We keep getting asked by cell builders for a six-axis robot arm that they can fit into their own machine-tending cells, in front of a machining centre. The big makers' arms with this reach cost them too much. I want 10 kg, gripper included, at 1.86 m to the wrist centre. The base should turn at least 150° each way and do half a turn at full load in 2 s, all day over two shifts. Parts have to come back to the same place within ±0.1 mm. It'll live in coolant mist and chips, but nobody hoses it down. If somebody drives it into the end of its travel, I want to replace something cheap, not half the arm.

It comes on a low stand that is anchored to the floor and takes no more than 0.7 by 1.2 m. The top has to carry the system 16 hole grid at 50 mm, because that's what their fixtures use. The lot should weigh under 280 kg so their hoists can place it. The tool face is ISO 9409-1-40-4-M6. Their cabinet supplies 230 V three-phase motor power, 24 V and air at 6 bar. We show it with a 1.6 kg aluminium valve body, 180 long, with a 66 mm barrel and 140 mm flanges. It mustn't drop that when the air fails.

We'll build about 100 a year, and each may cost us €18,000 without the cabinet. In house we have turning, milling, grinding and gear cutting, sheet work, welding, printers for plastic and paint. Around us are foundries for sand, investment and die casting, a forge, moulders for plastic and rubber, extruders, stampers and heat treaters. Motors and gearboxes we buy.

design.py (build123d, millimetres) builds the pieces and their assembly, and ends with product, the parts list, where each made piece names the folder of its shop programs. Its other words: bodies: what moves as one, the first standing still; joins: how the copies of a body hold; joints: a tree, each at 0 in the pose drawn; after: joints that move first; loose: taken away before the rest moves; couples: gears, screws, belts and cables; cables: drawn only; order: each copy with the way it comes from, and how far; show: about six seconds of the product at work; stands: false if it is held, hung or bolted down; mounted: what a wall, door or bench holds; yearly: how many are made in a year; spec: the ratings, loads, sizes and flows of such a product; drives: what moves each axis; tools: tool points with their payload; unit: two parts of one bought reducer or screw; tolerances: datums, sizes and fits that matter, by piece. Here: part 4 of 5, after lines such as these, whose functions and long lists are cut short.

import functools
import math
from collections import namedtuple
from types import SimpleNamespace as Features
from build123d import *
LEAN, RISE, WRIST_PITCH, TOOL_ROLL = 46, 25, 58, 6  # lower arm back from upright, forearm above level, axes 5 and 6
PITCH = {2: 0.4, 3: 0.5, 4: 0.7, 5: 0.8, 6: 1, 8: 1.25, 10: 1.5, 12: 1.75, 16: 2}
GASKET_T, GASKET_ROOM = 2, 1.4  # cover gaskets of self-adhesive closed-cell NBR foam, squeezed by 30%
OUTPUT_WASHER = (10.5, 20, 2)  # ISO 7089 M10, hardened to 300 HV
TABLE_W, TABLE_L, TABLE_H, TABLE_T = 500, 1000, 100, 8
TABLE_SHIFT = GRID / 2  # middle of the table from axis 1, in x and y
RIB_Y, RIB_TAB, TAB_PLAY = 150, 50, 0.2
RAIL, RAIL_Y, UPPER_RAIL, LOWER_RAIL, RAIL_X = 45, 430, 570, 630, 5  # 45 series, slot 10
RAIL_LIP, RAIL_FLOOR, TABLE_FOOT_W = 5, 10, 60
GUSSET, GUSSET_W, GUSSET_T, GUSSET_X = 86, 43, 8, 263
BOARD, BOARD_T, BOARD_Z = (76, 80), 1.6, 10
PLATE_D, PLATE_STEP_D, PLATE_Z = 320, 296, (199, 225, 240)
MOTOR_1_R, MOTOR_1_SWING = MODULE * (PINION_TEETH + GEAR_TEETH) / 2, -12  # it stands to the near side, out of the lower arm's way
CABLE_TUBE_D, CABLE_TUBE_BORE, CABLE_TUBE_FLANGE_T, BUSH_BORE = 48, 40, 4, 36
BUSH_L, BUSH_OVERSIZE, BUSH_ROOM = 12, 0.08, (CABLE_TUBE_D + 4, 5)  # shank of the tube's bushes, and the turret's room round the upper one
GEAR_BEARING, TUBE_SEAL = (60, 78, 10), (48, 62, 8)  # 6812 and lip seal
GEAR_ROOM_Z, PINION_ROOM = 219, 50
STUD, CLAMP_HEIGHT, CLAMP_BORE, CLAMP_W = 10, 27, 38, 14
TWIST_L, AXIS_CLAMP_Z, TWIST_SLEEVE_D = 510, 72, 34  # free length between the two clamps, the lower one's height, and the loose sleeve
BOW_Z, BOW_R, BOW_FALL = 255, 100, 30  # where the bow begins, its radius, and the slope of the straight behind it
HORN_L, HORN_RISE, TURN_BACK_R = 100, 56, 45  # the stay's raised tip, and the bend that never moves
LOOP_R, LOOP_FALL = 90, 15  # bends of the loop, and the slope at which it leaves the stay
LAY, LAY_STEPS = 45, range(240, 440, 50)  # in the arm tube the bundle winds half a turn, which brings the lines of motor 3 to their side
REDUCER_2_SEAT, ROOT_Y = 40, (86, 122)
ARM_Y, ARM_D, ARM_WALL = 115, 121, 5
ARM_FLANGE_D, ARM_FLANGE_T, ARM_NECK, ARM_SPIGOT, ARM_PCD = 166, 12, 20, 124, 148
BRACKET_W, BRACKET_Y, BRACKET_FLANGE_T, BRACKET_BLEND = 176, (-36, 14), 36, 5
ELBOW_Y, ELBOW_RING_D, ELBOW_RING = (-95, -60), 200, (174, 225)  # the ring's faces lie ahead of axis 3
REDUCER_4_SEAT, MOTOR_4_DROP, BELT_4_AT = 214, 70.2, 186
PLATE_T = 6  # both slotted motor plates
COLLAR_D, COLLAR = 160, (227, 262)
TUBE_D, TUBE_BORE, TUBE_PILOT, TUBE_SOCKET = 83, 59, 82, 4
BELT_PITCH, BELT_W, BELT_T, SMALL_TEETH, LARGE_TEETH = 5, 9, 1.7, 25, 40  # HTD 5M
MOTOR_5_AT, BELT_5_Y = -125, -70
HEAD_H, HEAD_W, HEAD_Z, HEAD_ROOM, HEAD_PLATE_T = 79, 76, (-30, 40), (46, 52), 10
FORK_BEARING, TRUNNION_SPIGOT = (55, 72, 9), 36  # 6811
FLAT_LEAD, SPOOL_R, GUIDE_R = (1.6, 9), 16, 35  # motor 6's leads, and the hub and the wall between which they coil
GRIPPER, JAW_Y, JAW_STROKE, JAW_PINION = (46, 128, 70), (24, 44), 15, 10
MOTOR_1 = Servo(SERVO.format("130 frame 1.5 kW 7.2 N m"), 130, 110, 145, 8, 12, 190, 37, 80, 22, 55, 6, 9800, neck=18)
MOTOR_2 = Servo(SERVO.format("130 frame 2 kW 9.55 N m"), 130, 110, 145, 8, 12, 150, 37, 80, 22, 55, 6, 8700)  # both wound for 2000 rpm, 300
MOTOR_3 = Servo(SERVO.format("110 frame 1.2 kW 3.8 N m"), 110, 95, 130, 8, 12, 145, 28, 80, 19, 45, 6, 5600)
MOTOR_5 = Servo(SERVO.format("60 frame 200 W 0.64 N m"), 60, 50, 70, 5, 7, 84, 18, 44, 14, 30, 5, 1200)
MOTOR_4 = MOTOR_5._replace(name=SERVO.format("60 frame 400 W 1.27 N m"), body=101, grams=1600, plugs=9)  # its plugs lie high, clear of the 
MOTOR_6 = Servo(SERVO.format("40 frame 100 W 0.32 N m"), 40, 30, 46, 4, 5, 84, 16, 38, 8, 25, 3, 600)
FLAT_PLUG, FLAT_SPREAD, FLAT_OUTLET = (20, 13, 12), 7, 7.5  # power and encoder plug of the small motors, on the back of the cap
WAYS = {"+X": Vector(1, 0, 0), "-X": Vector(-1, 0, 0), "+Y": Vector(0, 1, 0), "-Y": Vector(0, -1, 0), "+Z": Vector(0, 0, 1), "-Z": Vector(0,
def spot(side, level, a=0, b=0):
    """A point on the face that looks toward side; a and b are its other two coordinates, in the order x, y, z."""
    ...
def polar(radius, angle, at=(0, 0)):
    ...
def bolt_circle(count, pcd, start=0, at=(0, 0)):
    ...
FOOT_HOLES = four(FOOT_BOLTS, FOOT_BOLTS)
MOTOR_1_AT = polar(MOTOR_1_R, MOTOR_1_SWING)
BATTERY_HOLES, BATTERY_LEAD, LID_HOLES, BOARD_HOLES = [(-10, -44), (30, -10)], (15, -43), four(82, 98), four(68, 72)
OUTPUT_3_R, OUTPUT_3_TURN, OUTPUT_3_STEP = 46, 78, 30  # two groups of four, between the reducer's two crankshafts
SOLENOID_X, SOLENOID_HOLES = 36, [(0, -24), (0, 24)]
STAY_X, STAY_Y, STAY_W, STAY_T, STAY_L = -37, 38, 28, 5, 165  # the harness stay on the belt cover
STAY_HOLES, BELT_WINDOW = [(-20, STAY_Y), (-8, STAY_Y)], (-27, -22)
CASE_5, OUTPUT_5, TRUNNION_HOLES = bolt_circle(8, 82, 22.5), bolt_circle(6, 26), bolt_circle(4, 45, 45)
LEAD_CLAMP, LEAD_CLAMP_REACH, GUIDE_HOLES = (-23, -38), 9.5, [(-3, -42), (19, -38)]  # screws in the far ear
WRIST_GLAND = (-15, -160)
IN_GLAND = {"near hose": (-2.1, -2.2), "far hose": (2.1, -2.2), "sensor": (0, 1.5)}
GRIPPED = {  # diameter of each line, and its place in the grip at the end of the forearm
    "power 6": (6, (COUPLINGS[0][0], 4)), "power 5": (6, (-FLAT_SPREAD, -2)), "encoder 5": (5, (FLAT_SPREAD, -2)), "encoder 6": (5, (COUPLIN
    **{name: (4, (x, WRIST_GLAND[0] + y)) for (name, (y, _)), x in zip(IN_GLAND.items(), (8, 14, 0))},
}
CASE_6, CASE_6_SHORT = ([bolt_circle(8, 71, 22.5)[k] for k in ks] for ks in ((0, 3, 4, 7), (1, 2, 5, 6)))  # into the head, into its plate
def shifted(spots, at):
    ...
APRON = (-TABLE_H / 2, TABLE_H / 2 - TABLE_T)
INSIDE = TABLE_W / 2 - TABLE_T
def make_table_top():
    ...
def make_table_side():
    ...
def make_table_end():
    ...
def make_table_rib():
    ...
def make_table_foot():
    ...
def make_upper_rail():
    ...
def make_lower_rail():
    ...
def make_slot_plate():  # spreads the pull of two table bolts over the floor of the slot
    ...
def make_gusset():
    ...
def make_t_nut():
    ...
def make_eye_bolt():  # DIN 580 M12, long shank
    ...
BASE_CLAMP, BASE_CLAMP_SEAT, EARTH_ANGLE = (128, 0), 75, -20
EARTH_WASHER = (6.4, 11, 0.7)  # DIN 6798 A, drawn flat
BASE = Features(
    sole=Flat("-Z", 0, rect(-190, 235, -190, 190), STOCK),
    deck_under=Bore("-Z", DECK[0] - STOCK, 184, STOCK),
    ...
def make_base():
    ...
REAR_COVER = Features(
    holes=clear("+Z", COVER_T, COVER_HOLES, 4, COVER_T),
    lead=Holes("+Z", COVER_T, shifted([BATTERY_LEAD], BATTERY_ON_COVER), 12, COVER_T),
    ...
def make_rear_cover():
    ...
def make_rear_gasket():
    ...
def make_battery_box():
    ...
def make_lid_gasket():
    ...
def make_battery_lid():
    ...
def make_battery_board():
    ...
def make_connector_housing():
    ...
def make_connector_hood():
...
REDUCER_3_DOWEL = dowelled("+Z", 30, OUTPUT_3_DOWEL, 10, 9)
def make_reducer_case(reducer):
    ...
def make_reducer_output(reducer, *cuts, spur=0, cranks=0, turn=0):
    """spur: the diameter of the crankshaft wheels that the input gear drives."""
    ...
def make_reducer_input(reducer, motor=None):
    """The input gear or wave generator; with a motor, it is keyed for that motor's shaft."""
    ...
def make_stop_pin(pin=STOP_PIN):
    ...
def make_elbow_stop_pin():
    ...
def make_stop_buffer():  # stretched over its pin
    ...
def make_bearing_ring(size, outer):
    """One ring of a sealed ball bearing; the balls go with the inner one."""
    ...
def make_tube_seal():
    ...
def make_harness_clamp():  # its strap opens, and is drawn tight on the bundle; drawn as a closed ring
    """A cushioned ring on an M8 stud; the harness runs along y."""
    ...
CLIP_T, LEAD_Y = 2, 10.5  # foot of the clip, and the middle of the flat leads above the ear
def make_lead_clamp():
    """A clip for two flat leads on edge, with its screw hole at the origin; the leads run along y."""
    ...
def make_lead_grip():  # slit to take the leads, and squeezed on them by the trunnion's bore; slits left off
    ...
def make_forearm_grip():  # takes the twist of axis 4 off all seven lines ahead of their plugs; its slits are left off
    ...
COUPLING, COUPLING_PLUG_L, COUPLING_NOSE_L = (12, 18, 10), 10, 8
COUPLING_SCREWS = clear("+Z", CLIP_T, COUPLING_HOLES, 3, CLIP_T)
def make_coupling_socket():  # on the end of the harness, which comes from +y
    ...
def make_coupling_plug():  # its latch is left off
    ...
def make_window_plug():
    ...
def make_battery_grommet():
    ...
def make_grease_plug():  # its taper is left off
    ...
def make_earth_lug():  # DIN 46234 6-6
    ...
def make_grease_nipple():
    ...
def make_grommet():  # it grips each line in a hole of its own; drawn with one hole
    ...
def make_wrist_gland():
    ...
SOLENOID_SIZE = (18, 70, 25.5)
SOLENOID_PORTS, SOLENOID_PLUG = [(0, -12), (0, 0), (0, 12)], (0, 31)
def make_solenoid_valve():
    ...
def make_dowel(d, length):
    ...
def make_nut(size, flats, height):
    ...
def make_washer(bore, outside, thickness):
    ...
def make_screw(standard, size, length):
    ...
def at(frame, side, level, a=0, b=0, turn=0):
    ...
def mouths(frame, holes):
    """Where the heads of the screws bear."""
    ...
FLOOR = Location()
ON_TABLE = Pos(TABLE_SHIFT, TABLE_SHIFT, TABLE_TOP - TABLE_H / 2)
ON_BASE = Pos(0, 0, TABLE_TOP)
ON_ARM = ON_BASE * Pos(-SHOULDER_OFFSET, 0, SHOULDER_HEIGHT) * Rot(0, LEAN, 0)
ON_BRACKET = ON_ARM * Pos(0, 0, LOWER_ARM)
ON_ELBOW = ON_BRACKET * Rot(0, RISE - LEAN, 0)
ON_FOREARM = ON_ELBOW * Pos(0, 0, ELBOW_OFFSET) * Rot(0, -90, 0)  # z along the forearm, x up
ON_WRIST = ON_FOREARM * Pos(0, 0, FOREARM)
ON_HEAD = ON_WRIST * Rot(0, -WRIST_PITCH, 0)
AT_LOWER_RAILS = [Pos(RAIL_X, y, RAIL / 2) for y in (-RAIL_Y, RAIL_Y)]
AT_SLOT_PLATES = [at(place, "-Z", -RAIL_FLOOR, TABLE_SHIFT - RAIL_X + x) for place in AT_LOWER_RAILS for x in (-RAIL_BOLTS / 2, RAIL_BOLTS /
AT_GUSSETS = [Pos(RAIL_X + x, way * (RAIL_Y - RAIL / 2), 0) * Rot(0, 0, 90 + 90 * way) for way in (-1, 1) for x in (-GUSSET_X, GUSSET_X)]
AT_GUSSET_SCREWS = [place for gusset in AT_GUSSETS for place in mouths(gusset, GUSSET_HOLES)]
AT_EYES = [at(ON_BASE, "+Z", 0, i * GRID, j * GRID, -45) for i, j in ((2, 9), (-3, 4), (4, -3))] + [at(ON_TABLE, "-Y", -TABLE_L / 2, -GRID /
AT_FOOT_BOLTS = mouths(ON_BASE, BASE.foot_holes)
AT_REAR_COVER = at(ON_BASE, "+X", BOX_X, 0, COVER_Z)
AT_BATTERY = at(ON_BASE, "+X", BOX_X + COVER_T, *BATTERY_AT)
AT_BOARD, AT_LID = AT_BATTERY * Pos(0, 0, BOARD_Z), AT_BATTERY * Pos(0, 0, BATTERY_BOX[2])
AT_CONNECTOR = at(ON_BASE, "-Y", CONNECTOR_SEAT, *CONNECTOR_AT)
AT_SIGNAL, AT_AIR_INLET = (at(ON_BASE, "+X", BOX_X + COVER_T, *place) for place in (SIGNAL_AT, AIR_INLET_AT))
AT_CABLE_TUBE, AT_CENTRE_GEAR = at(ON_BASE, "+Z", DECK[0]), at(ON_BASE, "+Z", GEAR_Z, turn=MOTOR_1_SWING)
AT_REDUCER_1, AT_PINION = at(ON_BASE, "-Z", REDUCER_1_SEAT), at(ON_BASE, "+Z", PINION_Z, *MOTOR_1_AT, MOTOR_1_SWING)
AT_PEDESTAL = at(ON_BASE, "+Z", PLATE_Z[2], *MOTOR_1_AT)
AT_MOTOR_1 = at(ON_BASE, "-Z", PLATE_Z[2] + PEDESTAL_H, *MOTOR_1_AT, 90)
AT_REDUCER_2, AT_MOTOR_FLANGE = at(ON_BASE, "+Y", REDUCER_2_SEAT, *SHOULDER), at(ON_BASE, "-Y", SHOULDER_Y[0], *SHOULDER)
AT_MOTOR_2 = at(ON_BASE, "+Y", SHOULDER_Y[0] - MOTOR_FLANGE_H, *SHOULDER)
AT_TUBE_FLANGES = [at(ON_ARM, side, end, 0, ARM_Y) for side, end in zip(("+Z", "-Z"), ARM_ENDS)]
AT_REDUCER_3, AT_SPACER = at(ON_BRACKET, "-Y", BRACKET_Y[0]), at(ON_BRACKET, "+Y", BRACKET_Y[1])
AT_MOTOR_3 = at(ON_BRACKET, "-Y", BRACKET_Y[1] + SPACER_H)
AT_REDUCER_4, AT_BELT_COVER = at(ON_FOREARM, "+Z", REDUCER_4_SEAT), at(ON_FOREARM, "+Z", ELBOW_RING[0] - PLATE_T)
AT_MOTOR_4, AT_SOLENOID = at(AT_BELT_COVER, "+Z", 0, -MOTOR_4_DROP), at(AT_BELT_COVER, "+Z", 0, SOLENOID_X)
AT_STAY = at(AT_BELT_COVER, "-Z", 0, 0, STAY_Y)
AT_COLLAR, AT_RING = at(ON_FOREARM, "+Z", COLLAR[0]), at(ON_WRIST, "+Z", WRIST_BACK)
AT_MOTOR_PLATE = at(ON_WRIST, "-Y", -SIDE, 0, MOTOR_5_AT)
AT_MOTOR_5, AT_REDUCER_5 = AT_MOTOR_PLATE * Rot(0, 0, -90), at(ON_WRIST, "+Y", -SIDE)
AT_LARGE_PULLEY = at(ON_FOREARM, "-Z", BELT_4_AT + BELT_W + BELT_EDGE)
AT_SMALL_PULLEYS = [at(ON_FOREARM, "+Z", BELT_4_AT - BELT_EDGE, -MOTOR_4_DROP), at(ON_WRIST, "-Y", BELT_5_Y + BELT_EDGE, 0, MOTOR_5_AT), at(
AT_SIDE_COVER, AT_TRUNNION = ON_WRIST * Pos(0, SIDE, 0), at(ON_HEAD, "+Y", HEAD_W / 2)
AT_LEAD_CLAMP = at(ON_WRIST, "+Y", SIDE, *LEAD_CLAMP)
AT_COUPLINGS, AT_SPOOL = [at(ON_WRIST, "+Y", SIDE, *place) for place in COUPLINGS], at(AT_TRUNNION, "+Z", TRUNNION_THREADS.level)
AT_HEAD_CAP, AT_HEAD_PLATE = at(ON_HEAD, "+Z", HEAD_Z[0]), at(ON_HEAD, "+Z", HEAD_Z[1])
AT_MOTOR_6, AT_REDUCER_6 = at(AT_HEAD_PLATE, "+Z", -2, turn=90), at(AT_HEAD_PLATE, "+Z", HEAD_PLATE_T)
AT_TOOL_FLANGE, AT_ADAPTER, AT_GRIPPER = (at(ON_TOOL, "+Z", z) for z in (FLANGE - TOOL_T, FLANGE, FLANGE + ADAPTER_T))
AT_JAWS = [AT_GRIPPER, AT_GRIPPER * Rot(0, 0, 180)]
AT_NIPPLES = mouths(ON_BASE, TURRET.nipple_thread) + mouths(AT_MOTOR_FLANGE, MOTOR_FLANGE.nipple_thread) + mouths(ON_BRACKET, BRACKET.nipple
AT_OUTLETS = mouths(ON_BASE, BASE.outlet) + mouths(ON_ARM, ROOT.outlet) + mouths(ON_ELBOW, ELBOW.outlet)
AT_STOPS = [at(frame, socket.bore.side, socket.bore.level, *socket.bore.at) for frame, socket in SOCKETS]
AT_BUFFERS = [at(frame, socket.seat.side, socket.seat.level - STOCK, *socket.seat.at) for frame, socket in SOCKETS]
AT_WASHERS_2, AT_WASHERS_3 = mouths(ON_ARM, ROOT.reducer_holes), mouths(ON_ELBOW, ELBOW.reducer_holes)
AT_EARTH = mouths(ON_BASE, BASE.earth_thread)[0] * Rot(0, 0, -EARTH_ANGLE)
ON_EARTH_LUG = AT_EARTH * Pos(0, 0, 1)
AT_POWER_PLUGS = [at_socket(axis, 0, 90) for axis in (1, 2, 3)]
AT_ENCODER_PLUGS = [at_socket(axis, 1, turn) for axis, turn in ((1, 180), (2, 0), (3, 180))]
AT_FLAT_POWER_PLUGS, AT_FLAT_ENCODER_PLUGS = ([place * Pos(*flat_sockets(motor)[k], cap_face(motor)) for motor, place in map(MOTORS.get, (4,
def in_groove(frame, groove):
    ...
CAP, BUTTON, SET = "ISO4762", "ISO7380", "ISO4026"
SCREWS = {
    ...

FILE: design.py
    "Motor plate screw": ("forearm", CAP, 4, 16, mouths(AT_MOTOR_PLATE, MOTOR_PLATE_SCREWS)),
    "Shroud screw": ("forearm", CAP, 4, 16, mouths(ON_WRIST, SHROUD_SCREWS)),
    "Side cover screw": ("forearm", CAP, 3, 16, mouths(AT_SIDE_COVER, SIDE_COVER.holes)),
    "Lead clamp screw": ("forearm", BUTTON, 3, 8, [AT_LEAD_CLAMP * Pos(0, 0, CLIP_T)]),
    "Coupling screw": ("forearm", BUTTON, 3, 8, [p for place in AT_COUPLINGS for p in mouths(place, COUPLING_SCREWS)]),
    "Guide screw": ("forearm", BUTTON, 3, 10, mouths(AT_SIDE_COVER, GUIDE_SCREWS)),
    "Spool screw": ("head", BUTTON, 3, 8, mouths(AT_SPOOL, SPOOL_SCREWS)),
    "Rotor 5 set screw": ("rotor 5", SET, 4, 6, [at(AT_SMALL_PULLEYS[1], "+X", key_top(MOTOR_5) + 6, 0, SET_SCREW_Z)]),
    "Input 5 set screw": ("input 5", SET, 4, 6, [at(AT_SMALL_PULLEYS[2], "+X", key_top(MOTOR_5) + 6, 0, SET_SCREW_Z)]),
    "Output 5 screw": ("head", CAP, 5, 12, [at(ON_HEAD, "+Y", -HEAD_ROOM[1] / 2, *s) for s in OUTPUT_5]),
    "Trunnion screw": ("head", CAP, 4, 25, mouths(AT_TRUNNION, TRUNNION_SCREWS)),
    "Head cap screw": ("head", BUTTON, 4, 12, mouths(AT_HEAD_CAP, HEAD_CAP_SCREWS)),
    "Motor 6 screw": ("head", CAP, 4, 12, mouths(AT_MOTOR_6, motor_screws(MOTOR_6))),
    "Case 6 screw": ("head", CAP, 4, 30, mouths(AT_REDUCER_6, REDUCER_6.case_holes)[:len(CASE_6)]),
    "Head plate screw": ("head", CAP, 4, 20, mouths(AT_REDUCER_6, REDUCER_6.case_holes)[len(CASE_6):]),
    "Input 6 screw": ("rotor 6", CAP, 3, 10, [at(AT_REDUCER_6, "+Z", 16)]),
    "Output 6 screw": ("tool", CAP, 3, 16, mouths(AT_TOOL_FLANGE, TOOL.holes)),
    "Adapter screw": ("tool", CAP, 6, 16, mouths(AT_ADAPTER, ADAPTER.holes)),
    "Gripper screw": ("tool", CAP, 5, 30, mouths(AT_GRIPPER, GRIPPER_SCREWS)),
    "Far finger screw": ("far jaw", CAP, 5, 16, mouths(AT_JAWS[0], FINGER_SCREWS)),
    "Near finger screw": ("near jaw", CAP, 5, 16, mouths(AT_JAWS[1], FINGER_SCREWS)),
}


def screws(name):
    _, standard, size, length, places = SCREWS[name]
    return [place * make_screw(standard, size, length) for place in places]


# ================================================================ harness
Bend = namedtuple("Bend", "body point radius lay begins_on", defaults=(0, None))  # lay: degrees by which a bundle winds on the leg that follows


def way(body, frame, radius, *points, lay=0, begins_on=None):
    """Corners of a cable's way, given in a link's frame."""
    return [Bend(body, (frame * Pos(*p)).position, radius, lay, begins_on) for p in points]


def strand(bends, offset):
    """One cable of a bundle: it keeps its offset from the middle line through every bend."""
    legs = [(b.point - a.point).normalized() for a, b in zip(bends, bends[1:])]
    aside, laid = Vector(0, *offset), []
    for bend, before, after in zip(bends, legs[:1] + legs, legs + legs[-1:]):
        mitre = (before + after).normalized()
        inward = after - before * before.dot(after)
        radius = bend.radius - (aside.dot(inward.normalized()) if inward.length > 1e-6 else 0)
        laid.append(bend._replace(point=bend.point + aside - before * (aside.dot(mitre) / before.dot(mitre)), radius=radius))
        aside = (aside - mitre * 2 * aside.dot(mitre)).rotate(Axis((0, 0, 0), after), bend.lay)
    return laid


def cable(d, bends, finish="black rubber"):
    """Rounds the corners of a way into the points and directions of a cable."""
    legs = [(b.point - a.point).normalized() for a, b in zip(bends, bends[1:])]
    through = []
    for bend, before, after in zip(bends, legs[:1] + legs, legs + legs[-1:]):
        back = bend.radius * math.tan(math.radians(before.get_angle(after)) / 2)
        ends = [(bend.point - before * back, before), (bend.point + after * back, after)] if back > 1 else [(bend.point, after)]
        bodies = (bend.begins_on or bend.body, bend.body)
        through += [[body, [round(v, 2) for v in point], [round(v, 4) for v in heading]] for body, (point, heading) in zip(bodies, ends)]
    return {"d": d, "finish": finish, "through": through}


TORSION_RATING = "for torsion of +-360 degrees a metre, in bends of 10 diameters"


def robot_line(d, bends, kind="PUR robot cable"):
    return {**cable(d, bends), "bought": f"{kind} {TORSION_RATING}"}


def into_plug(body, place, thread, radius):
    """The last bend and the end of a cable, in line with its plug's outlet."""
    barrel, height, outlet = PLUG_SIZES[thread]
    return way(body, place, radius, (outlet + radius + 8, 0, height - 0.6 * barrel), (outlet, 0, height - 0.6 * barrel))


def into_flat_plug(body, place, radius, reach):
    return way(body, place, radius, (FLAT_PLUG[0] / 2 + reach, 0, -FLAT_OUTLET), (FLAT_PLUG[0] / 2, 0, -FLAT_OUTLET))


# Where each line lies across the bundle: the nine for the elbow as a round core, those of motors 1 to 3 beside them
CORE = (0, -4.5)
LINES = {
    "power 5": CORE,
    **dict(zip(("encoder 4", "power 6", "encoder 6", "sensor", "valve", "air", "encoder 5", "power 4"), bolt_circle(8, 14.6, 0, CORE))),
    **{name: polar(r, angle, CORE) for name, r, angle in (("encoder 2", 13, 14), ("encoder 1", 13, 40), ("power 2", 15, 71), ("power 1", 15, 108), ("power 3", 14.5, 143), ("encoder 3", 13, 172))},
}
CLAMP_0_Z, CLAMP_1_Z, CLAMP_2_Y, CLAMP_3_Z = BASE_CLAMP_SEAT - CLAMP_HEIGHT, PLATE_Z[2] + CLAMP_HEIGHT, ROOT_Y[1] + CLAMP_HEIGHT, BRACKET_DECK + CLAMP_HEIGHT
CLAMP_4_X, CLAMP_4_Z = STAY_THREAD.level + CLAMP_HEIGHT, ELBOW_RING[0] - PLATE_T - STAY_THREAD.spots[0][1]
PAST_CLAMP_4 = CLAMP_4_Z + 6
IN_BASE_CLAMP = way("base", ON_BASE, 44, (*BASE_CLAMP, CLAMP_0_Z))
TO_POWER = IN_BASE_CLAMP + way("base", ON_BASE, 40, (176, 0, CLAMP_0_Z)) + way("base", AT_CONNECTOR, 44, (0, -14, -52), (0, -14, 14))

TO_SIGNAL = IN_BASE_CLAMP + way("base", ON_BASE, 30, (160, 0, CLAMP_0_Z)) + way("base", AT_SIGNAL, 30, (0, -8, -28), (0, -8, SIGNAL_INSERT))
BOW_CORNER_Z = BOW_Z + BOW_R * math.tan(math.radians(90 + BOW_FALL) / 2)
LEVEL_Y = (BOW_CORNER_Z - CLAMP_1_Z) / math.tan(math.radians(BOW_FALL))  # where the bundle levels out, past the stay's clamp
OVER_BOW = way("turret", ON_BASE, BOW_R, (0, 0, BOW_CORNER_Z))
TO_TURRET = (IN_BASE_CLAMP + way("base", ON_BASE, 44, (BASE_CLAMP[0] - 20, 0, CLAMP_0_Z), (0, 0, 0)) + OVER_BOW
             + way("turret", ON_BASE, 40, (0, LEVEL_Y, CLAMP_1_Z), (0, LEVEL_Y + 13, CLAMP_1_Z)))
TURN_BACK = polar(TURN_BACK_R * math.tan(math.radians(90 + LOOP_FALL) / 2) + CLAMP_W / 2, LOOP_FALL, LOOP_CLAMP)
OVER_AXIS_2 = (way("turret", ON_BASE, LOOP_R, (0, *polar(-50, LOOP_FALL, LOOP_CLAMP)), (-100, 160, 340))
               + way("lower arm", ON_ARM, LOOP_R, (0, CLAMP_2_Y, 20), begins_on="turret"))
TO_BRACKET = (TO_TURRET + way("turret", ON_BASE, TURN_BACK_R, (0, TURN_BACK[0], CLAMP_1_Z), (0, *TURN_BACK)) + OVER_AXIS_2
              + way("lower arm", ON_ARM, 40, (0, CLAMP_2_Y, ROOT_CLAMP[1] + 10), (*ROOT_WAY, 135))
              + way("lower arm", ON_ARM, 40, *[(*ROOT_WAY, z) for z in LAY_STEPS], lay=LAY) + way("lower arm", ON_ARM, 40, (*ROOT_WAY, LAY_STEPS.stop), (-15, ARM_Y, 560))
              + way("lower arm", ON_BRACKET, 40, (-15, ARM_Y, CLAMP_3_Z), (88, ARM_Y, CLAMP_3_Z)))
TO_ELBOW = (TO_BRACKET + way("lower arm", ON_BRACKET, 30, (125, ARM_Y, CLAMP_3_Z), (135, 25, -62)) + way("elbow", ON_ELBOW, 80, (285, 20, -5), (170, 40, 130))
            + way("elbow", ON_FOREARM, 80, (CLAMP_4_X, STAY_Y, CLAMP_4_Z - 50), (CLAMP_4_X, STAY_Y, PAST_CLAMP_4)))


def laid(name, bends):
    """A line of the harness, from its connector along a bundle's way."""
    if name == "air":
        start = way("base", AT_AIR_INLET, 18, (0, 0, -AIR_INLET_L), (0, 0, -38)) + way("base", ON_BASE, 18, (156, LINES[name][0], CLAMP_0_Z + LINES[name][1]))
    else:
        start = strand(TO_POWER if "power" in name else TO_SIGNAL, LINES[name])[:0:-1]
    return start + strand(bends, LINES[name])


def round_pedestal(name, reach, x, z):
    """To motors 1 and 2: round the stay's tip and back through its second clamp, then round the back of the pedestal, and through its clamp."""
    bends, turn = laid(name, TO_TURRET), LEVEL_Y + 55 + x
    stay_x, stay_z = TURRET_STAY_X + CLAMP_HEIGHT + x, RETURN_CLAMP[1] + z
    back_x, back_z = MOTOR_1_AT[0] + MOTOR_1.frame / 2 + CLAMP_HEIGHT + x, PLATE_Z[2] + PEDESTAL_CLAMP[1] + z
    return (bends + way("turret", ON_BASE, 30, (LINES[name][1], turn, CLAMP_1_Z - LINES[name][0]), (stay_x + 30, turn, stay_z))
            + way("turret", ON_BASE, 50, (stay_x, RETURN_CLAMP[0] + 20, stay_z), (stay_x, RETURN_CLAMP[0] - 40 + x / 2, stay_z))
            + way("turret", ON_BASE, 90, (back_x, 70 + x / 2, back_z)) + way("turret", ON_BASE, 34, (back_x, MOTOR_1_AT[1] - reach, back_z)))


def twist_sleeve():  # guards the bow from the tube's mouth on; only the stay's clamp holds it, and the lines slide and twist loosely in it
    bends = way("turret", ON_BASE, BOW_R, (0, 0, PLATE_Z[2] + BUSH_ROOM[1])) + OVER_BOW + way("turret", ON_BASE, BOW_R, (0, *TURRET_CLAMP))
    return {**cable(TWIST_SLEEVE_D, bends, "black plastic"), "bought": "braided polyester sleeve"}


def through_forearm(name, x, y, radius, z=-162):
    """From the grommet on the elbow, free to twist, to the grip in the wrist ring and the first bend behind it."""
    held = GRIPPED[name][1]
    return way("elbow", ON_FOREARM, 30, (x, y, 165)) + way("forearm", ON_WRIST, 30, (x, y, -300), (*held, -215)) + way("forearm", ON_WRIST, radius, (*held, z))


def from_stay(name, radius, straight):
    """Up to the first bend past the clamp on the elbow."""
    bends = laid(name, TO_ELBOW)
    return bends + [Bend("elbow", bends[-1].point + (bends[-1].point - bends[-2].point).normalized() * straight, radius)]


def to_axis_4(name, x, y):
    return from_stay(name, 30, 24) + way("elbow", ON_FOREARM, 30, (x, y, 125))


def to_motor_4(name, plug, radius, reach):
    straight = ELBOW_RING[0] - PLATE_T + cap_face(MOTOR_4) - FLAT_OUTLET - PAST_CLAMP_4
    return from_stay(name, radius, straight) + into_flat_plug("elbow", plug, radius, reach)


def to_motor_5(name, plug, x, y):
    return to_axis_4(name, x, y) + through_forearm(name, x, y, 18) + into_flat_plug("forearm", plug, 18, 31)


def to_coupling(name, place, x, y):
    return to_axis_4(name, x, y) + through_forearm(name, x, y, 18) + way("forearm", place, 18, (0, 82, COUPLING[2] / 2), (0, COUPLING[1] / 2, COUPLING[2] / 2))


COIL_END_R, COIL_STEPS = 19.5, 12


def flat_lead(k, plug):  # woven flat where it coils, with loose cores at both ends; drawn at its thickness
    """From its coupling through the clip, twice round the spool, then in through the trunnion and along motor 6."""
    aside, y, outlet, beside = FLAT_LEAD[0] * (0.5 - k), SIDE + LEAD_Y, -COUPLING[1] / 2 - COUPLING_PLUG_L, MOTOR_6.frame / 2 + 4
    outer, inner = LEAD_CLAMP_REACH - LEAD_CLAMP[0] + aside, COIL_END_R + aside
    bends = way("forearm", AT_COUPLINGS[k], 5, (0, outlet, COUPLING[2] / 2), (0, outlet - 5 - 2 * k, COUPLING[2] / 2)) + way("forearm", ON_WRIST, 5, (-outer, y, LEAD_CLAMP[1] - 13 + 4 * k))
    for step in range(COIL_STEPS + 1):
        r = outer + (inner - outer) * step / COIL_STEPS
        a, b = polar(r / math.cos(math.radians(30)), 150 - (750 - WRIST_PITCH) * step / COIL_STEPS)
        bends += way("forearm" if 2 * step < COIL_STEPS else "head", ON_WRIST, 0.93 * r, (a, y, b))
    return (bends + way("head", ON_HEAD, 5, (LEADS_6[k], y, inner), (LEADS_6[k], y, 0), (LEADS_6[k], beside, 0))
            + into_flat_plug("head", plug, 5, beside - MOTOR_6.plugs - FLAT_PLUG[0] / 2))


WRAP_D, WRAP_PITCH = 23, 14


def loop_wrap():  # round the lines of the loop over axis 3, as far as the elbow's clamp
    wrap = cable(WRAP_D, strand(TO_ELBOW, CORE)[len(TO_BRACKET):], "black plastic")
    return {**wrap, "through": wrap["through"][2:]}


def wrap_ridge():
    """The edge of the spiral wrap, which stands up round the bend of the loop."""
    (_, start, ahead), (_, end, _) = [p for p in loop_wrap()["through"] if p[0] == "elbow"][:2]
    bend, through = Edge.make_tangent_arc(start, ahead, end), []
    count = round(4 * bend.length / WRAP_PITCH)
    for k in range(count + 1):
        along = bend % (k / count)
        out = bend.normal().rotate(Axis((0, 0, 0), along), 90 * k)
        onward = (along * WRAP_PITCH + along.cross(out) * math.pi * WRAP_D).normalized()
        through.append(["elbow", [round(v, 2) for v in bend @ (k / count) + out * WRAP_D / 2], [round(v, 4) for v in onward]])
    return {"d": 3, "finish": "black plastic", "through": through}


def out_of_wrist(name, x, y):
    across, along = shifted([IN_GLAND[name]], WRIST_GLAND)[0]
    return through_forearm(name, x, y, 13, along) + way("forearm", ON_WRIST, 13, (76 - IN_GLAND[name][1], across, along))


HOSE_LOOP = [(70, 84, -150), (-22, 84, -125), (-22, 84, -55), (86, 84, -15), (90, 0, 8)]  # slack for the whole travel of axes 5 and 6


def gripper_hose(side):
    port = GRIPPER_PORTS[side > 0]
    return (way("elbow", AT_SOLENOID, 13, (0, 12 * side, -SOLENOID_SIZE[2] - 8), (0, 12 * side, -50), (8 - SOLENOID_X, 3 * side, -50)) + out_of_wrist(("near hose", "far hose")[side > 0], 8, 3 * side)
            + way("forearm", ON_WRIST, 30, *[(x - 3 * side, y + 2.5 * side, z + 2 * side) for x, y, z in HOSE_LOOP], (58 + 3 * side, 8 * side - 8, 48))
            + way("tool", AT_GRIPPER, 13, (GRIPPER[0] / 2 + 26, *port), (GRIPPER[0] / 2 + 8, *port)))


# Rails, all from the cabinet, whose two-channel stop circuit cuts the amplifiers and drops the brakes:
#   through the power connector, the amplifier outputs, 230 V three-phase, each with its overload trip, and 24 V 4 A for the brakes;
#   through the signal connector, 5 V 1 A for the encoders and 24 V for valve and switches; through its own inlet, air at 6 bar.
#   3.6 V from the battery board keeps the encoder counts; it joins the encoder cables at the signal connector.
# Motors 1, 2 with their brakes: amplifiers and brake relays 1, 2; 30 A peak; 4 x 1.5 + 2 x 0.5 mm2.
# Motor 3 with its brake: amplifier and relay 3; 15 A peak; 4 x 1 + 2 x 0.5 mm2.
# Motor 4 with its brake: amplifier and relay 4; 6 A peak; 4 x 0.5 + 2 x 0.25 mm2.
# Motors 5, 6 with their brakes: amplifiers and relays 5, 6; 5 A and 3 A peak; 4 x 0.34 + 2 x 0.25 mm2.
# Both cables of motor 6 end at couplings under the side cover; short flat leads go on over axis 5, and are renewed from there.
# Earth: 4 mm2 from the power connector to its own screw in the base; each motor's cable has an earth core, and earths its link through the unpainted seat.
# Solenoid valve: 24 V output, 0.1 A; without current it keeps the jaws shut, and without air the gripper's spring does. Jaw switches: two 24 V inputs.
SENSOR_COUPLING = [(-158, -35, 61), (-180, -35, 54)]
CABLES = [
    robot_line(9, round_pedestal("power 1", 85, -7, 7) + into_plug("turret", AT_POWER_PLUGS[0], 23, 30)),
    robot_line(5, round_pedestal("encoder 1", 81, 6, 8) + into_plug("turret", AT_ENCODER_PLUGS[0], 16, 24)),
    robot_line(9, round_pedestal("power 2", 96, -6, -6) + way("turret", ON_BASE, 70, (70, -135, 420)) + into_plug("turret", AT_POWER_PLUGS[1], 23, 30)),
    robot_line(5, round_pedestal("encoder 2", 105, 7, -5) + way("turret", ON_BASE, 70, (72, -146, 412)) + into_plug("turret", AT_ENCODER_PLUGS[1], 16, 24)),
    robot_line(8, laid("power 3", TO_BRACKET) + way("lower arm", ON_BRACKET, 25, (150, 126, -78), (292, 118, -96), (292, 112, -38), (170, 92, -8)) + into_plug("lower arm", AT_POWER_PLUGS[2], 23, 26)),
    robot_line(5, laid("encoder 3", TO_BRACKET) + way("lower arm", ON_BRACKET, 24, (150, 122, -86), (292, 127, -100), (292, 126, -38), (170, 140, -30)) + into_plug("lower arm", AT_ENCODER_PLUGS[2], 16, 20)),
    robot_line(6, to_motor_4("power 4", AT_FLAT_POWER_PLUGS[0], 18, 27)),
    robot_line(5, to_motor_4("encoder 4", AT_FLAT_ENCODER_PLUGS[0], 15, 19)),
    robot_line(6, to_motor_5("power 5", AT_FLAT_POWER_PLUGS[1], -3, -3)),
    robot_line(5, to_motor_5("encoder 5", AT_FLAT_ENCODER_PLUGS[1], 1.5, -7.5)),
    robot_line(6, to_coupling("power 6", AT_COUPLINGS[0], -6.5, 3)),
    robot_line(5, to_coupling("encoder 6", AT_COUPLINGS[1], -1, 7.5)),
    *[cable(FLAT_LEAD[0], flat_lead(k, plugs[2])) for k, plugs in enumerate((AT_FLAT_POWER_PLUGS, AT_FLAT_ENCODER_PLUGS))],
    robot_line(4, from_stay("valve", 20, 12) + way("elbow", AT_SOLENOID, 20, (*SOLENOID_PLUG, -65), (*SOLENOID_PLUG, -SOLENOID_SIZE[2] - 8))),
    robot_line(4, to_axis_4("sensor", 3, 1) + out_of_wrist("sensor", 3, 1) + way("forearm", ON_WRIST, 30, (56, 20, -100), (62, 38, -40), (52, 38, 54))
          + way("tool", AT_GRIPPER, 22, (10, 66, -6), (-45, 50, 25), (-130, -35, 70)) + way("tool", AT_GRIPPER, 15, (-196, -35, 49))
          + way("tool", AT_GRIPPER, 22, (-195, -35, 0), (-95, -55, -65), (-30, -85, -30)) + way("tool", AT_GRIPPER, 13, (0, -80, SENSOR_PORT[1]), (0, 6 - GRIPPER[1] / 2, SENSOR_PORT[1]))),
    robot_line(6, from_stay("air", 20, 14) + way("elbow", AT_SOLENOID, 20, (0, 0, -70), (0, 0, -SOLENOID_SIZE[2] - 8)), "PUR robot air hose 6 x 4"),
    *[cable(4, gripper_hose(side), "red plastic") for side in (-1, 1)],
    cable(4, way("base", AT_CONNECTOR, 13, (-16, -29, 14), (-16, -29, -45)) + way("base", AT_EARTH, 13, (45, 0, 3), (16, 0, 3)), "green plastic"),
    cable(3, way("base", AT_BATTERY, 10, (BATTERY_LEAD[0], -32, BOARD_Z + 5), (*BATTERY_LEAD, BOARD_Z + 5), (*BATTERY_LEAD, -22)) + way("base", AT_SIGNAL, 10, (0, 22, -22), (0, 22, SIGNAL_INSERT))),
    loop_wrap(),
    wrap_ridge(),
    cable(9, way("tool", AT_GRIPPER, 30, *SENSOR_COUPLING), "black plastic"),  # the M8 coupling in the lead of the jaw switches
    twist_sleeve(),
]

if __name__ == "__main__":
    assembly = Compound(children=[
        at(ON_TABLE, "+Z", APRON[1]) * make_table_top(),  # Table top-1
        *[at(ON_TABLE, "+X", x) * make_table_side() for x in (-TABLE_W / 2, INSIDE)],  # Table side
        *[at(ON_TABLE, "-Y", y) * make_table_end() for y in (TABLE_T - TABLE_L / 2, TABLE_L / 2)],  # Table end
        *[at(ON_TABLE, "-Y", y + TABLE_T / 2) * make_table_rib() for y in (-RIB_Y, RIB_Y)],  # Table rib
        *[Pos(TABLE_SHIFT, y, 2 * RAIL) * make_table_foot() for y in (-RAIL_Y, RAIL_Y)],  # Table foot
        *[place * Pos(0, 0, RAIL) * make_upper_rail() for place in AT_LOWER_RAILS],  # Upper rail
        *[place * make_lower_rail() for place in AT_LOWER_RAILS],  # Lower rail
        *[place * make_slot_plate() for place in AT_SLOT_PLATES],  # Slot plate
        *[place * make_gusset() for place in AT_GUSSETS],  # Gusset
        *[place * Pos(0, 0, -GUSSET_T - RAIL_LIP) * make_t_nut() for place in AT_GUSSET_SCREWS],  # Slot nut
        *[place * make_eye_bolt() for place in AT_EYES],  # Eye bolt
        *[at(place, "-Z", -TABLE_T) * make_washer(13, 24, 2.5) for place in AT_EYES],  # Eye washer
        *[at(place, "-Z", -TABLE_T - 2.5) * make_nut(12, 18, 10.8) for place in AT_EYES],  # Eye nut
        *[place * make_washer(17, 30, 3) for place in AT_FOOT_BOLTS],  # Foot washer
        *[at(ON_BASE, "-Z", -TABLE_T, *hole) * make_nut(16, 24, 14.8) for hole in FOOT_HOLES],  # Foot nut
        ON_BASE * make_base(),  # Base-1
        AT_REAR_COVER * make_rear_cover(),  # Rear cover-1
        AT_REAR_COVER * Pos(0, 0, -GASKET_T) * make_rear_gasket(),  # Rear gasket-1
        AT_REAR_COVER * Pos(*REAR_COVER.lead.spots[0]) * make_battery_grommet(),  # Battery grommet-1
        AT_BATTERY * make_battery_box(),  # Battery box-1
        AT_BOARD * make_battery_board(),  # Battery board-1
        AT_LID * make_battery_lid(),  # Battery lid-1
        AT_LID * Pos(0, 0, GASKET_ROOM - GASKET_T) * make_lid_gasket(),  # Lid gasket-1
        AT_CONNECTOR * make_connector_housing(),  # Connector housing-1
        AT_CONNECTOR * make_connector_hood(),  # Connector hood-1
        AT_SIGNAL * make_signal_connector(),  # Signal connector-1
        AT_AIR_INLET * make_air_inlet(),  # Air inlet-1
        AT_CABLE_TUBE * make_cable_tube(),  # Cable tube-1
        *[at(AT_CABLE_TUBE, *end) * make_tube_bush() for end in (("-Z", -CABLE_TUBE_FLANGE_T), ("+Z", CABLE_TUBE_L))],  # Tube bush
        ON_BASE * make_clamp_block(),  # Clamp block-1
        AT_REDUCER_1 * make_reducer_case(REDUCER_1),  # Reducer 1 case-1
        AT_REDUCER_1 * make_reducer_output(REDUCER_1, GREASE_WAYS_1),  # Reducer 1 output-1
        AT_REDUCER_1 * Rot(0, 0, -MOTOR_1_SWING) * make_reducer_input(REDUCER_1),  # Reducer 1 input-1
        AT_CENTRE_GEAR * make_centre_gear(),  # Centre gear-1
        at(ON_BASE, "+Z", GEAR_ROOM_Z) * make_bearing_ring(GEAR_BEARING, False),  # Gear bearing inner ring-1
        at(ON_BASE, "+Z", GEAR_ROOM_Z) * make_bearing_ring(GEAR_BEARING, True),  # Gear bearing outer ring-1
        at(ON_BASE, "+Z", SEAL_Z) * make_tube_seal(),  # Tube seal-1
        AT_PINION * make_pinion(),  # Pinion-1
        ON_BASE * make_turret_plate(),  # Turret plate-1
        ON_BASE * make_turret_stay(),  # Turret stay-1
        AT_PEDESTAL * make_motor_pedestal(),  # Motor pedestal-1
        ON_BASE * make_shoulder_housing(),  # Shoulder housing-1
        AT_MOTOR_FLANGE * make_motor_flange(),  # Motor flange-1
        AT_REDUCER_2 * make_reducer_case(REDUCER_2),  # Reducer 2 case-1
        at(ON_ARM, "+Y", REDUCER_2_SEAT) * make_reducer_output(REDUCER_2, spur=58, cranks=3),  # Reducer 2 output-1
        AT_REDUCER_2 * make_reducer_input(REDUCER_2, MOTOR_2),  # Reducer 2 input-1
        ON_ARM * make_root_bracket(),  # Root bracket-1
        AT_TUBE_FLANGES[0] * Pos(0, 0, ARM_FLANGE_T + ARM_NECK) * make_arm_tube(),  # Arm tube-1
        *[place * make_tube_flange() for place in AT_TUBE_FLANGES],  # Tube flange
        ON_BRACKET * make_elbow_bracket(),  # Elbow bracket-1
        AT_SPACER * make_motor_spacer(),  # Motor spacer-1
        AT_REDUCER_3 * make_reducer_case(REDUCER_3),  # Reducer 3 case-1
        at(ON_ELBOW, "-Y", BRACKET_Y[0]) * make_reducer_output(REDUCER_3, REDUCER_3_DOWEL, spur=44, cranks=2, turn=OUTPUT_3_TURN + 90),  # Reducer 3 output-1
        AT_REDUCER_3 * make_reducer_input(REDUCER_3, MOTOR_3),  # Reducer 3 input-1
        ON_ELBOW * make_elbow_housing(),  # Elbow housing-1
        AT_BELT_COVER * make_belt_cover(),  # Belt cover-1
        AT_BELT_COVER * make_grommet(),  # Grommet-1
        AT_BELT_COVER * Pos(*BELT_WINDOW) * make_window_plug(),  # Window plug-1
        AT_STAY * make_harness_stay(),  # Harness stay-1
        AT_SOLENOID * make_solenoid_valve(),  # Solenoid valve-1
        AT_REDUCER_4 * make_reducer_case(REDUCER_4),  # Reducer 4 case-1
        AT_REDUCER_4 * make_reducer_output(REDUCER_4),  # Reducer 4 output-1
        AT_REDUCER_4 * make_reducer_input(REDUCER_4),  # Reducer 4 input-1
        AT_LARGE_PULLEY * make_large_pulley(),  # Large pulley-1

        *[place * make_small_pulley() for place in AT_SMALL_PULLEYS],  # Small pulley
        at(ON_FOREARM, "+Z", BELT_4_AT) * make_belt(LARGE_TEETH, MOTOR_4_DROP),  # Elbow belt-1
        AT_COLLAR * make_collar(),  # Collar-1
        at(AT_COLLAR, "+Z", COLLAR_SEAT) * make_cable_sleeve(),  # Cable sleeve-1
        at(ON_FOREARM, "+Z", COLLAR[1] - TUBE_SOCKET) * make_forearm_tube(),  # Forearm tube-1
        AT_RING * make_wrist_ring(),  # Wrist ring-1
        ON_WRIST * make_wrist_body(),  # Wrist body-1
        AT_MOTOR_PLATE * make_motor_plate(),  # Motor plate-1
        at(ON_WRIST, "-Y", BELT_5_Y, turn=90) * make_belt(SMALL_TEETH, -MOTOR_5_AT),  # Wrist belt-1
        AT_REDUCER_5 * make_reducer_case(REDUCER_5),  # Reducer 5 case-1
        at(ON_HEAD, "+Y", -SIDE) * make_reducer_output(REDUCER_5),  # Reducer 5 output-1
        AT_REDUCER_5 * make_reducer_input(REDUCER_5),  # Reducer 5 input-1
        at(ON_WRIST, "-Y", SIDE) * make_bearing_ring(FORK_BEARING, False),  # Fork bearing inner ring-1
        at(ON_WRIST, "-Y", SIDE) * make_bearing_ring(FORK_BEARING, True),  # Fork bearing outer ring-1
        ON_WRIST * make_wrist_shroud(),  # Wrist shroud-1
        at(ON_WRIST, "-Y", GASKET_T - GASKET_ROOM - SIDE) * make_shroud_gasket(),  # Shroud gasket-1
        AT_LEAD_CLAMP * make_lead_clamp(),  # Lead clamp-1
        AT_SIDE_COVER * make_side_cover(),  # Side cover-1
        at(ON_WRIST, "-Y", SIDE + GASKET_ROOM) * make_side_gasket(),  # Side gasket-1
        AT_SIDE_COVER * make_lead_guide(),  # Lead guide-1
        AT_SPOOL * make_lead_spool(),  # Lead spool-1
        AT_COUPLINGS[0] * make_coupling_socket(),  # Power coupling socket-1
        AT_COUPLINGS[0] * make_coupling_plug(),  # Power coupling plug-1
        AT_COUPLINGS[1] * make_coupling_socket(),  # Encoder coupling socket-1
        AT_COUPLINGS[1] * make_coupling_plug(),  # Encoder coupling plug-1
        at(AT_RING, "+Z", GRIP_SEAT) * make_forearm_grip(),  # Forearm grip-1
        mouths(ON_WRIST, WRIST.gland_thread)[0] * make_wrist_gland(),  # Wrist gland-1
        ON_HEAD * make_wrist_head(),  # Wrist head-1
        AT_TRUNNION * make_trunnion(),  # Trunnion-1
        at(AT_TRUNNION, "+Z", LEAD_GRIP_Z) * make_lead_grip(),  # Lead grip-1
        AT_HEAD_CAP * make_head_cap(),  # Head cap-1
        at(AT_HEAD_CAP, "+Z", -GASKET_ROOM) * make_head_gasket(),  # Head gasket-1
        AT_HEAD_PLATE * make_head_plate(),  # Head plate-1
        AT_REDUCER_6 * make_reducer_case(REDUCER_6),  # Reducer 6 case-1
        AT_REDUCER_6 * Rot(0, 0, TOOL_ROLL) * make_reducer_output(REDUCER_6),  # Reducer 6 output-1
        AT_REDUCER_6 * Rot(0, 0, 90) * make_reducer_input(REDUCER_6, MOTOR_6),  # Reducer 6 input-1
        AT_TOOL_FLANGE * make_tool_flange(),  # Tool flange-1
        AT_ADAPTER * make_gripper_adapter(),  # Gripper adapter-1
        AT_GRIPPER * make_gripper_body(),  # Gripper body-1
        *[place * make_gripper_jaw() for place in AT_JAWS],  # Gripper jaw
        AT_GRIPPER * make_gripper_pinion(),  # Gripper pinion-1
        *[place * make_finger() for place in AT_JAWS],  # Finger
        *[place * make_finger_pad() for place in AT_JAWS],  # Finger pad
        at(AT_GRIPPER, "+X", 0, 0, FINGER_AT) * make_workpiece(),  # Workpiece-1
        AT_MOTOR_1 * make_motor_shield(MOTOR_1),  # Motor 1 shield-1
        AT_MOTOR_1 * make_motor_stator(MOTOR_1),  # Motor 1 stator-1
        AT_MOTOR_1 * make_motor_brake(MOTOR_1),  # Motor 1 brake-1
        AT_MOTOR_1 * make_motor_encoder(MOTOR_1),  # Motor 1 encoder-1
        AT_MOTOR_1 * Rot(0, 0, -90 - MOTOR_1_SWING) * make_motor_rotor(MOTOR_1),  # Motor 1 rotor-1
        AT_MOTOR_2 * make_motor_shield(MOTOR_2),  # Motor 2 shield-1
        AT_MOTOR_2 * make_motor_stator(MOTOR_2),  # Motor 2 stator-1
        AT_MOTOR_2 * make_motor_brake(MOTOR_2),  # Motor 2 brake-1
        AT_MOTOR_2 * make_motor_encoder(MOTOR_2),  # Motor 2 encoder-1
        AT_MOTOR_2 * make_motor_rotor(MOTOR_2),  # Motor 2 rotor-1
        AT_MOTOR_3 * make_motor_shield(MOTOR_3),  # Motor 3 shield-1
        AT_MOTOR_3 * make_motor_stator(MOTOR_3),  # Motor 3 stator-1
        AT_MOTOR_3 * make_motor_brake(MOTOR_3),  # Motor 3 brake-1
        AT_MOTOR_3 * make_motor_encoder(MOTOR_3),  # Motor 3 encoder-1
        AT_MOTOR_3 * make_motor_rotor(MOTOR_3),  # Motor 3 rotor-1
        AT_MOTOR_4 * make_motor_shield(MOTOR_4),  # Motor 4 shield-1
        AT_MOTOR_4 * make_motor_stator(MOTOR_4),  # Motor 4 stator-1
        AT_MOTOR_4 * make_motor_brake(MOTOR_4),  # Motor 4 brake-1
        AT_MOTOR_4 * make_motor_encoder(MOTOR_4),  # Motor 4 encoder-1
        AT_MOTOR_4 * make_motor_rotor(MOTOR_4),  # Motor 4 rotor-1
        AT_MOTOR_5 * make_motor_shield(MOTOR_5),  # Motor 5 shield-1
        AT_MOTOR_5 * make_motor_stator(MOTOR_5),  # Motor 5 stator-1
        AT_MOTOR_5 * make_motor_brake(MOTOR_5),  # Motor 5 brake-1
        AT_MOTOR_5 * make_motor_encoder(MOTOR_5),  # Motor 5 encoder-1
        AT_MOTOR_5 * Rot(0, 0, 90) * make_motor_rotor(MOTOR_5),  # Motor 5 rotor-1
        AT_MOTOR_6 * make_motor_shield(MOTOR_6),  # Motor 6 shield-1
        AT_MOTOR_6 * make_motor_stator(MOTOR_6),  # Motor 6 stator-1
        AT_MOTOR_6 * make_motor_brake(MOTOR_6),  # Motor 6 brake-1
        AT_MOTOR_6 * make_motor_encoder(MOTOR_6),  # Motor 6 encoder-1
        AT_MOTOR_6 * make_motor_rotor(MOTOR_6),  # Motor 6 rotor-1
        *[place * make_plug(23) for place in AT_POWER_PLUGS],  # Power plug
        *[place * make_plug(16) for place in AT_ENCODER_PLUGS],  # Encoder plug
        *[place * make_flat_plug() for place in AT_FLAT_POWER_PLUGS],  # Flat power plug
        *[place * make_flat_plug() for place in AT_FLAT_ENCODER_PLUGS],  # Flat encoder plug
        in_groove(ON_BASE, TURRET.groove),  # Turret O-ring-1
        in_groove(ON_BASE, HOUSING.groove),  # Case O-ring-1
        *[in_groove(*seat) for seat in ((AT_PEDESTAL, PEDESTAL.groove), (AT_MOTOR_FLANGE, MOTOR_FLANGE.groove))],  # Motor O-ring
        in_groove(ON_BASE, HOUSING.flange_groove),  # Flange O-ring-1
        in_groove(ON_BRACKET, BRACKET.groove),  # Elbow O-ring-1
        in_groove(AT_SPACER, SPACER.groove),  # Spacer O-ring-1
        *[in_groove(*seat) for seat in ((AT_PEDESTAL, PEDESTAL.foot_groove), (AT_SPACER, SPACER.foot_groove))],  # Foot O-ring
        *[in_groove(*seat) for seat in ((ON_ARM, ROOT.groove), (ON_ELBOW, ELBOW.groove))],  # Output O-ring
        *[in_groove(ON_BASE, groove) for groove in vars(TURRET.neck_grooves).values()],  # Neck O-ring
        in_groove(ON_BASE, BASE.tube_groove),  # Tube O-ring-1
        in_groove(ON_BASE, BASE.seat_groove),  # Deck O-ring-1
        in_groove(AT_HEAD_PLATE, HEAD_PLATE.motor_groove),  # Motor 6 O-ring-1
        in_groove(AT_HEAD_PLATE, HEAD_PLATE.case_groove),  # Case 6 O-ring-1
        in_groove(AT_TOOL_FLANGE, TOOL.groove),  # Tool O-ring-1
        *[place * Pos(0, 0, -10) * make_dowel(8, 20) for place in mouths(ON_BASE, TURRET.dowels)],  # Neck dowel
        mouths(AT_TOOL_FLANGE, TOOL.dowel)[0] * Pos(0, 0, -6) * make_dowel(6, 12),  # Tool dowel-1
        *[place * Pos(0, 0, -10) * make_dowel(8, 20) for place in mouths(ON_ARM, ROOT.dowels) + mouths(ON_BRACKET, BRACKET.dowels)],  # Arm dowel
        *[mouths(*seat)[0] * Pos(0, 0, -6) * make_dowel(5, 12) for seat in ((AT_COLLAR, COLLAR_CUTS.dowel), (AT_RING, RING.tube_dowel), (AT_RING, RING.body_dowel))],  # Forearm dowel
        mouths(at(ON_ELBOW, "-Y", BRACKET_Y[0]), REDUCER_3_DOWEL)[0] * Pos(0, 0, -REDUCER_3_DOWEL.depth) * make_dowel(10, 20),  # Elbow dowel-1
        *[place * make_washer(*OUTPUT_WASHER) for place in AT_WASHERS_2],  # Output 2 washer
        *[place * make_washer(*OUTPUT_WASHER) for place in AT_WASHERS_3],  # Output 3 washer
        *[place * make_stop_pin() for place in AT_STOPS[:3]],  # Stop pin
        AT_STOPS[3] * make_elbow_stop_pin(),  # Elbow stop pin-1
        *[place * make_stop_buffer() for place in AT_BUFFERS],  # Stop buffer
        at(ON_BASE, "-X", CLAMP_HEIGHT, *TURRET_CLAMP, turn=90 + BOW_FALL) * make_harness_clamp(),  # Harness clamp-1
        at(ON_ARM, "+Y", ROOT_Y[1], *ROOT_CLAMP) * make_harness_clamp(),  # Harness clamp-2
        at(ON_BRACKET, "+Z", BRACKET_DECK, *BRACKET_CLAMP, turn=90) * make_harness_clamp(),  # Harness clamp-3
        mouths(ON_BASE, BASE.clamp_thread)[0] * Rot(0, 0, 90) * make_harness_clamp(),  # Harness clamp-4
        mouths(AT_PEDESTAL, PEDESTAL.clamp_thread)[0] * Rot(0, 0, 90) * make_harness_clamp(),  # Harness clamp-5
        mouths(AT_STAY, STAY_THREAD)[0] * make_harness_clamp(),  # Harness clamp-6
        mouths(ON_BASE, CLAMP_BLOCK.clamp_thread)[0] * make_harness_clamp(),  # Harness clamp-7
        at(ON_BASE, "+X", TURRET_STAY_X, *RETURN_CLAMP, turn=90) * make_harness_clamp(),  # Harness clamp-8
        at(ON_BASE, "-X", CLAMP_HEIGHT, *LOOP_CLAMP, turn=90 - LOOP_FALL) * make_harness_clamp(),  # Harness clamp-9
        AT_EARTH * make_earth_lug(),  # Earth lug-1
        ON_EARTH_LUG * make_washer(*EARTH_WASHER),  # Earth washer-1
        *[place * make_grease_nipple() for place in AT_NIPPLES],  # Grease nipple
        *[place * Pos(0, 0, -2) * make_grease_plug() for place in AT_OUTLETS],  # Grease plug
        *screws("Rail bolt"),  # Rail bolt
        *screws("Gusset screw"),  # Gusset screw
        *screws("Foot bolt"),  # Foot bolt
        *screws("Rear cover screw"),  # Rear cover screw
        *screws("Battery box screw"),  # Battery box screw
        *screws("Board screw"),  # Board screw
        *screws("Lid screw"),  # Lid screw
        *screws("Connector screw"),  # Connector screw
        *screws("Hood screw"),  # Hood screw
        *screws("Cable tube screw"),  # Cable tube screw
        *screws("Clamp block screw"),  # Clamp block screw
        *screws("Earth screw"),  # Earth screw
        *screws("Output 1 screw"),  # Output 1 screw
        *screws("Centre gear screw"),  # Centre gear screw
        *screws("Case 1 screw"),  # Case 1 screw
        *screws("Neck screw"),  # Neck screw
        *screws("Turret stay screw"),  # Turret stay screw
        *screws("Pedestal screw"),  # Pedestal screw
        *screws("Motor 1 screw"),  # Motor 1 screw
        *screws("Pinion screw"),  # Pinion screw
        *screws("Case 2 screw"),  # Case 2 screw
        *screws("Motor flange screw"),  # Motor flange screw
        *screws("Motor 2 screw"),  # Motor 2 screw
        *screws("Input 2 screw"),  # Input 2 screw
        *screws("Output 2 screw"),  # Output 2 screw
        *screws("Lower flange screw"),  # Lower flange screw
        *screws("Upper flange screw"),  # Upper flange screw
        *screws("Case 3 screw"),  # Case 3 screw
        *screws("Spacer screw"),  # Spacer screw
        *screws("Motor 3 screw"),  # Motor 3 screw
        *screws("Input 3 screw"),  # Input 3 screw
        *screws("Output 3 screw"),  # Output 3 screw
        *screws("Case 4 screw"),  # Case 4 screw
        *screws("Belt cover screw"),  # Belt cover screw
        *screws("Motor 4 screw"),  # Motor 4 screw
        *screws("Valve screw"),  # Valve screw
        *screws("Rotor 4 set screw"),  # Rotor 4 set screw
        *screws("Input 4 set screw"),  # Input 4 set screw
        *screws("Output 4 screw"),  # Output 4 screw
        *screws("Collar screw"),  # Collar screw
        *screws("Ring screw"),  # Ring screw
        *screws("Wrist screw"),  # Wrist screw
        *screws("Case 5 screw"),  # Case 5 screw
        *screws("Motor 5 screw"),  # Motor 5 screw
        *screws("Motor plate screw"),  # Motor plate screw
        *screws("Shroud screw"),  # Shroud screw
        *screws("Side cover screw"),  # Side cover screw
        *screws("Rotor 5 set screw"),  # Rotor 5 set screw
        *screws("Input 5 set screw"),  # Input 5 set screw
        *screws("Output 5 screw"),  # Output 5 screw
        *screws("Trunnion screw"),  # Trunnion screw
        *screws("Head cap screw"),  # Head cap screw
        *screws("Motor 6 screw"),  # Motor 6 screw
        *screws("Case 6 screw"),  # Case 6 screw
        *screws("Head plate screw"),  # Head plate screw
        *screws("Input 6 screw"),  # Input 6 screw
        *screws("Output 6 screw"),  # Output 6 screw
        *screws("Adapter screw"),  # Adapter screw
        *screws("Gripper screw"),  # Gripper screw
        *screws("Far finger screw"),  # Far finger screw
        *screws("Near finger screw"),  # Near finger screw
        *screws("Signal screw"),  # Signal screw
        *screws("Stop 1 screw"),  # Stop 1 screw
        *screws("Stop 2 screw"),  # Stop 2 screw
        *screws("Stop 3 screw"),  # Stop 3 screw
        *screws("Stay screw"),  # Stay screw
        *screws("Plug 4 screw"),  # Plug 4 screw
        *screws("Plug 5 screw"),  # Plug 5 screw
        *screws("Plug 6 screw"),  # Plug 6 screw
        *screws("Lead clamp screw"),  # Lead clamp screw
        *screws("Coupling screw"),  # Coupling screw
        *screws("Guide screw"),  # Guide screw
        *screws("Spool screw"),  # Spool screw
    ])


# ================================================================ product
def point(frame, *p):
    return list((frame * Pos(*p or (0, 0, 0))).position)


def heading(frame, side):
    return list((frame * Pos(WAYS[side])).position - frame.position)


def copies(name, count):
    return [f"{name}-{k + 1}" for k in range(count)]


def motor_case(axis):
    return [f"Motor {axis} {part}-1" for part in ("shield", "stator", "brake", "encoder")]


def motor_unit(axis):
    return motor_case(axis) + [f"Motor {axis} rotor-1"]


def reducer_unit(axis):
    return [f"Reducer {axis} {part}-1" for part in ("case", "output", "input")]


def flat_plugs(axis):
    return [f"Flat {use} plug-{axis - 3}" for use in ("power", "encoder")]


def coupling(use):
    return [f"{use} coupling {part}-1" for part in ("socket", "plug")]


def put(names, frame=FLOOR, side="+Z", travel=40):
    return {"put": [names] if isinstance(names, str) else names, "from": heading(frame, side), "travel": travel}


def drive(name):
    """The step in which a set of screws goes in."""
    _, _, _, length, places = SCREWS[name]
    return put(copies(name, len(places)), places[0], "+Z", length + 2)


def drive_round(name):
    """Screws that stand round a tube come in from its side, one by one."""
    _, _, _, length, places = SCREWS[name]
    middle = sum((place.position for place in places), Vector()) / len(places)
    return [{"put": [copy], "path": [list(Vector(heading(place, "+Z")) * 150), list((place.position - middle).normalized() * 200)]}
            for copy, place in zip(copies(name, len(places)), places)]


def past_motor_6(plug, x):
    """A plug comes in through the trunnion on its lead, runs down the channel beside the motor, and is swung round its back onto the socket."""
    back, edge = HEAD_Z[1] - 2 + cap_face(MOTOR_6), (MOTOR_6.frame / 2 + LEAD_CHANNEL - FLAT_PLUG[2]) / 2
    moves = [(-x, 0, 0), (0, 0, edge + 2 - MOTOR_6.plugs - back), (0, SIDE, 0)]
    return {"put": [plug], "turn": {"at": point(ON_HEAD, 0, edge + 1, back - 1), "axis": heading(ON_HEAD, "+X"), "angle": 90},
            "path": [list((ON_HEAD * Pos(*move)).position - ON_HEAD.position) for move in moves]}


def group(name, *steps):
    return {"group": name, "steps": list(steps)}


def thread(male, d, pitch, start, end):
    return {"male": male, "d": d, "pitch": pitch, "from": list(start), "to": list(end)}


def threads(holes):
    starts = [spot(holes.side, holes.level, *s) for s in holes.spots]
    return [thread(False, holes.thread, holes.pitch, p, p - WAYS[holes.side] * holes.thread_depth) for p in starts]


def stud(d, length, pitch=0):
    return [thread(True, d, pitch or PITCH[d], (0, 0, 0), (0, 0, -length))]


def bought(name, finish, grams, material="steel C45", **more):
    return {"bought": name, "finish": finish, "material": material, "grams": grams, **more}


def motor_pieces(axis, motor):
    sockets = [[thread(True, d, 1, (root, 0, z), (root + SOCKET_H, 0, z))] for d, root, z in motor_sockets(motor)]
    on_brake, on_encoder = sockets if motor.frame > 100 else ([], threads(flat_plug_threads(motor)))
    parts = (("shield", "black paint" if motor is MOTOR_3 else "aluminium", 0.07, "aluminium A380", []), ("stator", "black paint", 0.5, "electrical steel M400-50A", []), ("brake", "black paint", 0.21, "steel C45", on_brake),
             ("encoder", "black plastic", 0.04, "PA6-GF30", on_encoder), ("rotor", "steel", 0.18, "steel C45", threads(shaft_thread(motor))))
    return {f"Motor {axis} {part}": bought(motor.name, finish, round(share * motor.grams), material, threads=listed) for part, finish, share, material, listed in parts}


def reducer_pieces(axis, reducer):
    parts = (("case", "blackened steel", []), ("output", "blackened steel", threads(reducer.output_threads)), ("input", "steel", threads(GEAR_THREADS) * (axis == 1)))
    return {f"Reducer {axis} {part}": bought(reducer.name, finish if axis < 4 else "steel", grams, threads=listed) for (part, finish, listed), grams in zip(parts, reducer.grams)}


def hinge(name, on, moves, frame, side, *span):
    return {"name": name, "type": "hinge", "on": on, "moves": moves, "at": point(frame), "axis": heading(frame, side), **({"range": list(span)} if span else {})}


BLUE, TABLE_BLACK = "#1747ad paint", "#2c2c2c paint"
GRIPPER_NAME = "parallel gripper: air cylinder of bore 32 with 200 N closing spring, 15 stroke a jaw, rack and pinion, jaw switches"
IRON, CAST_ALLOY, BAR_ALLOY, PLATE_STEEL = "ductile iron", "aluminium A356", "aluminium 6061-T6", "mild steel S235"  # the A356 castings are heat treated to T6
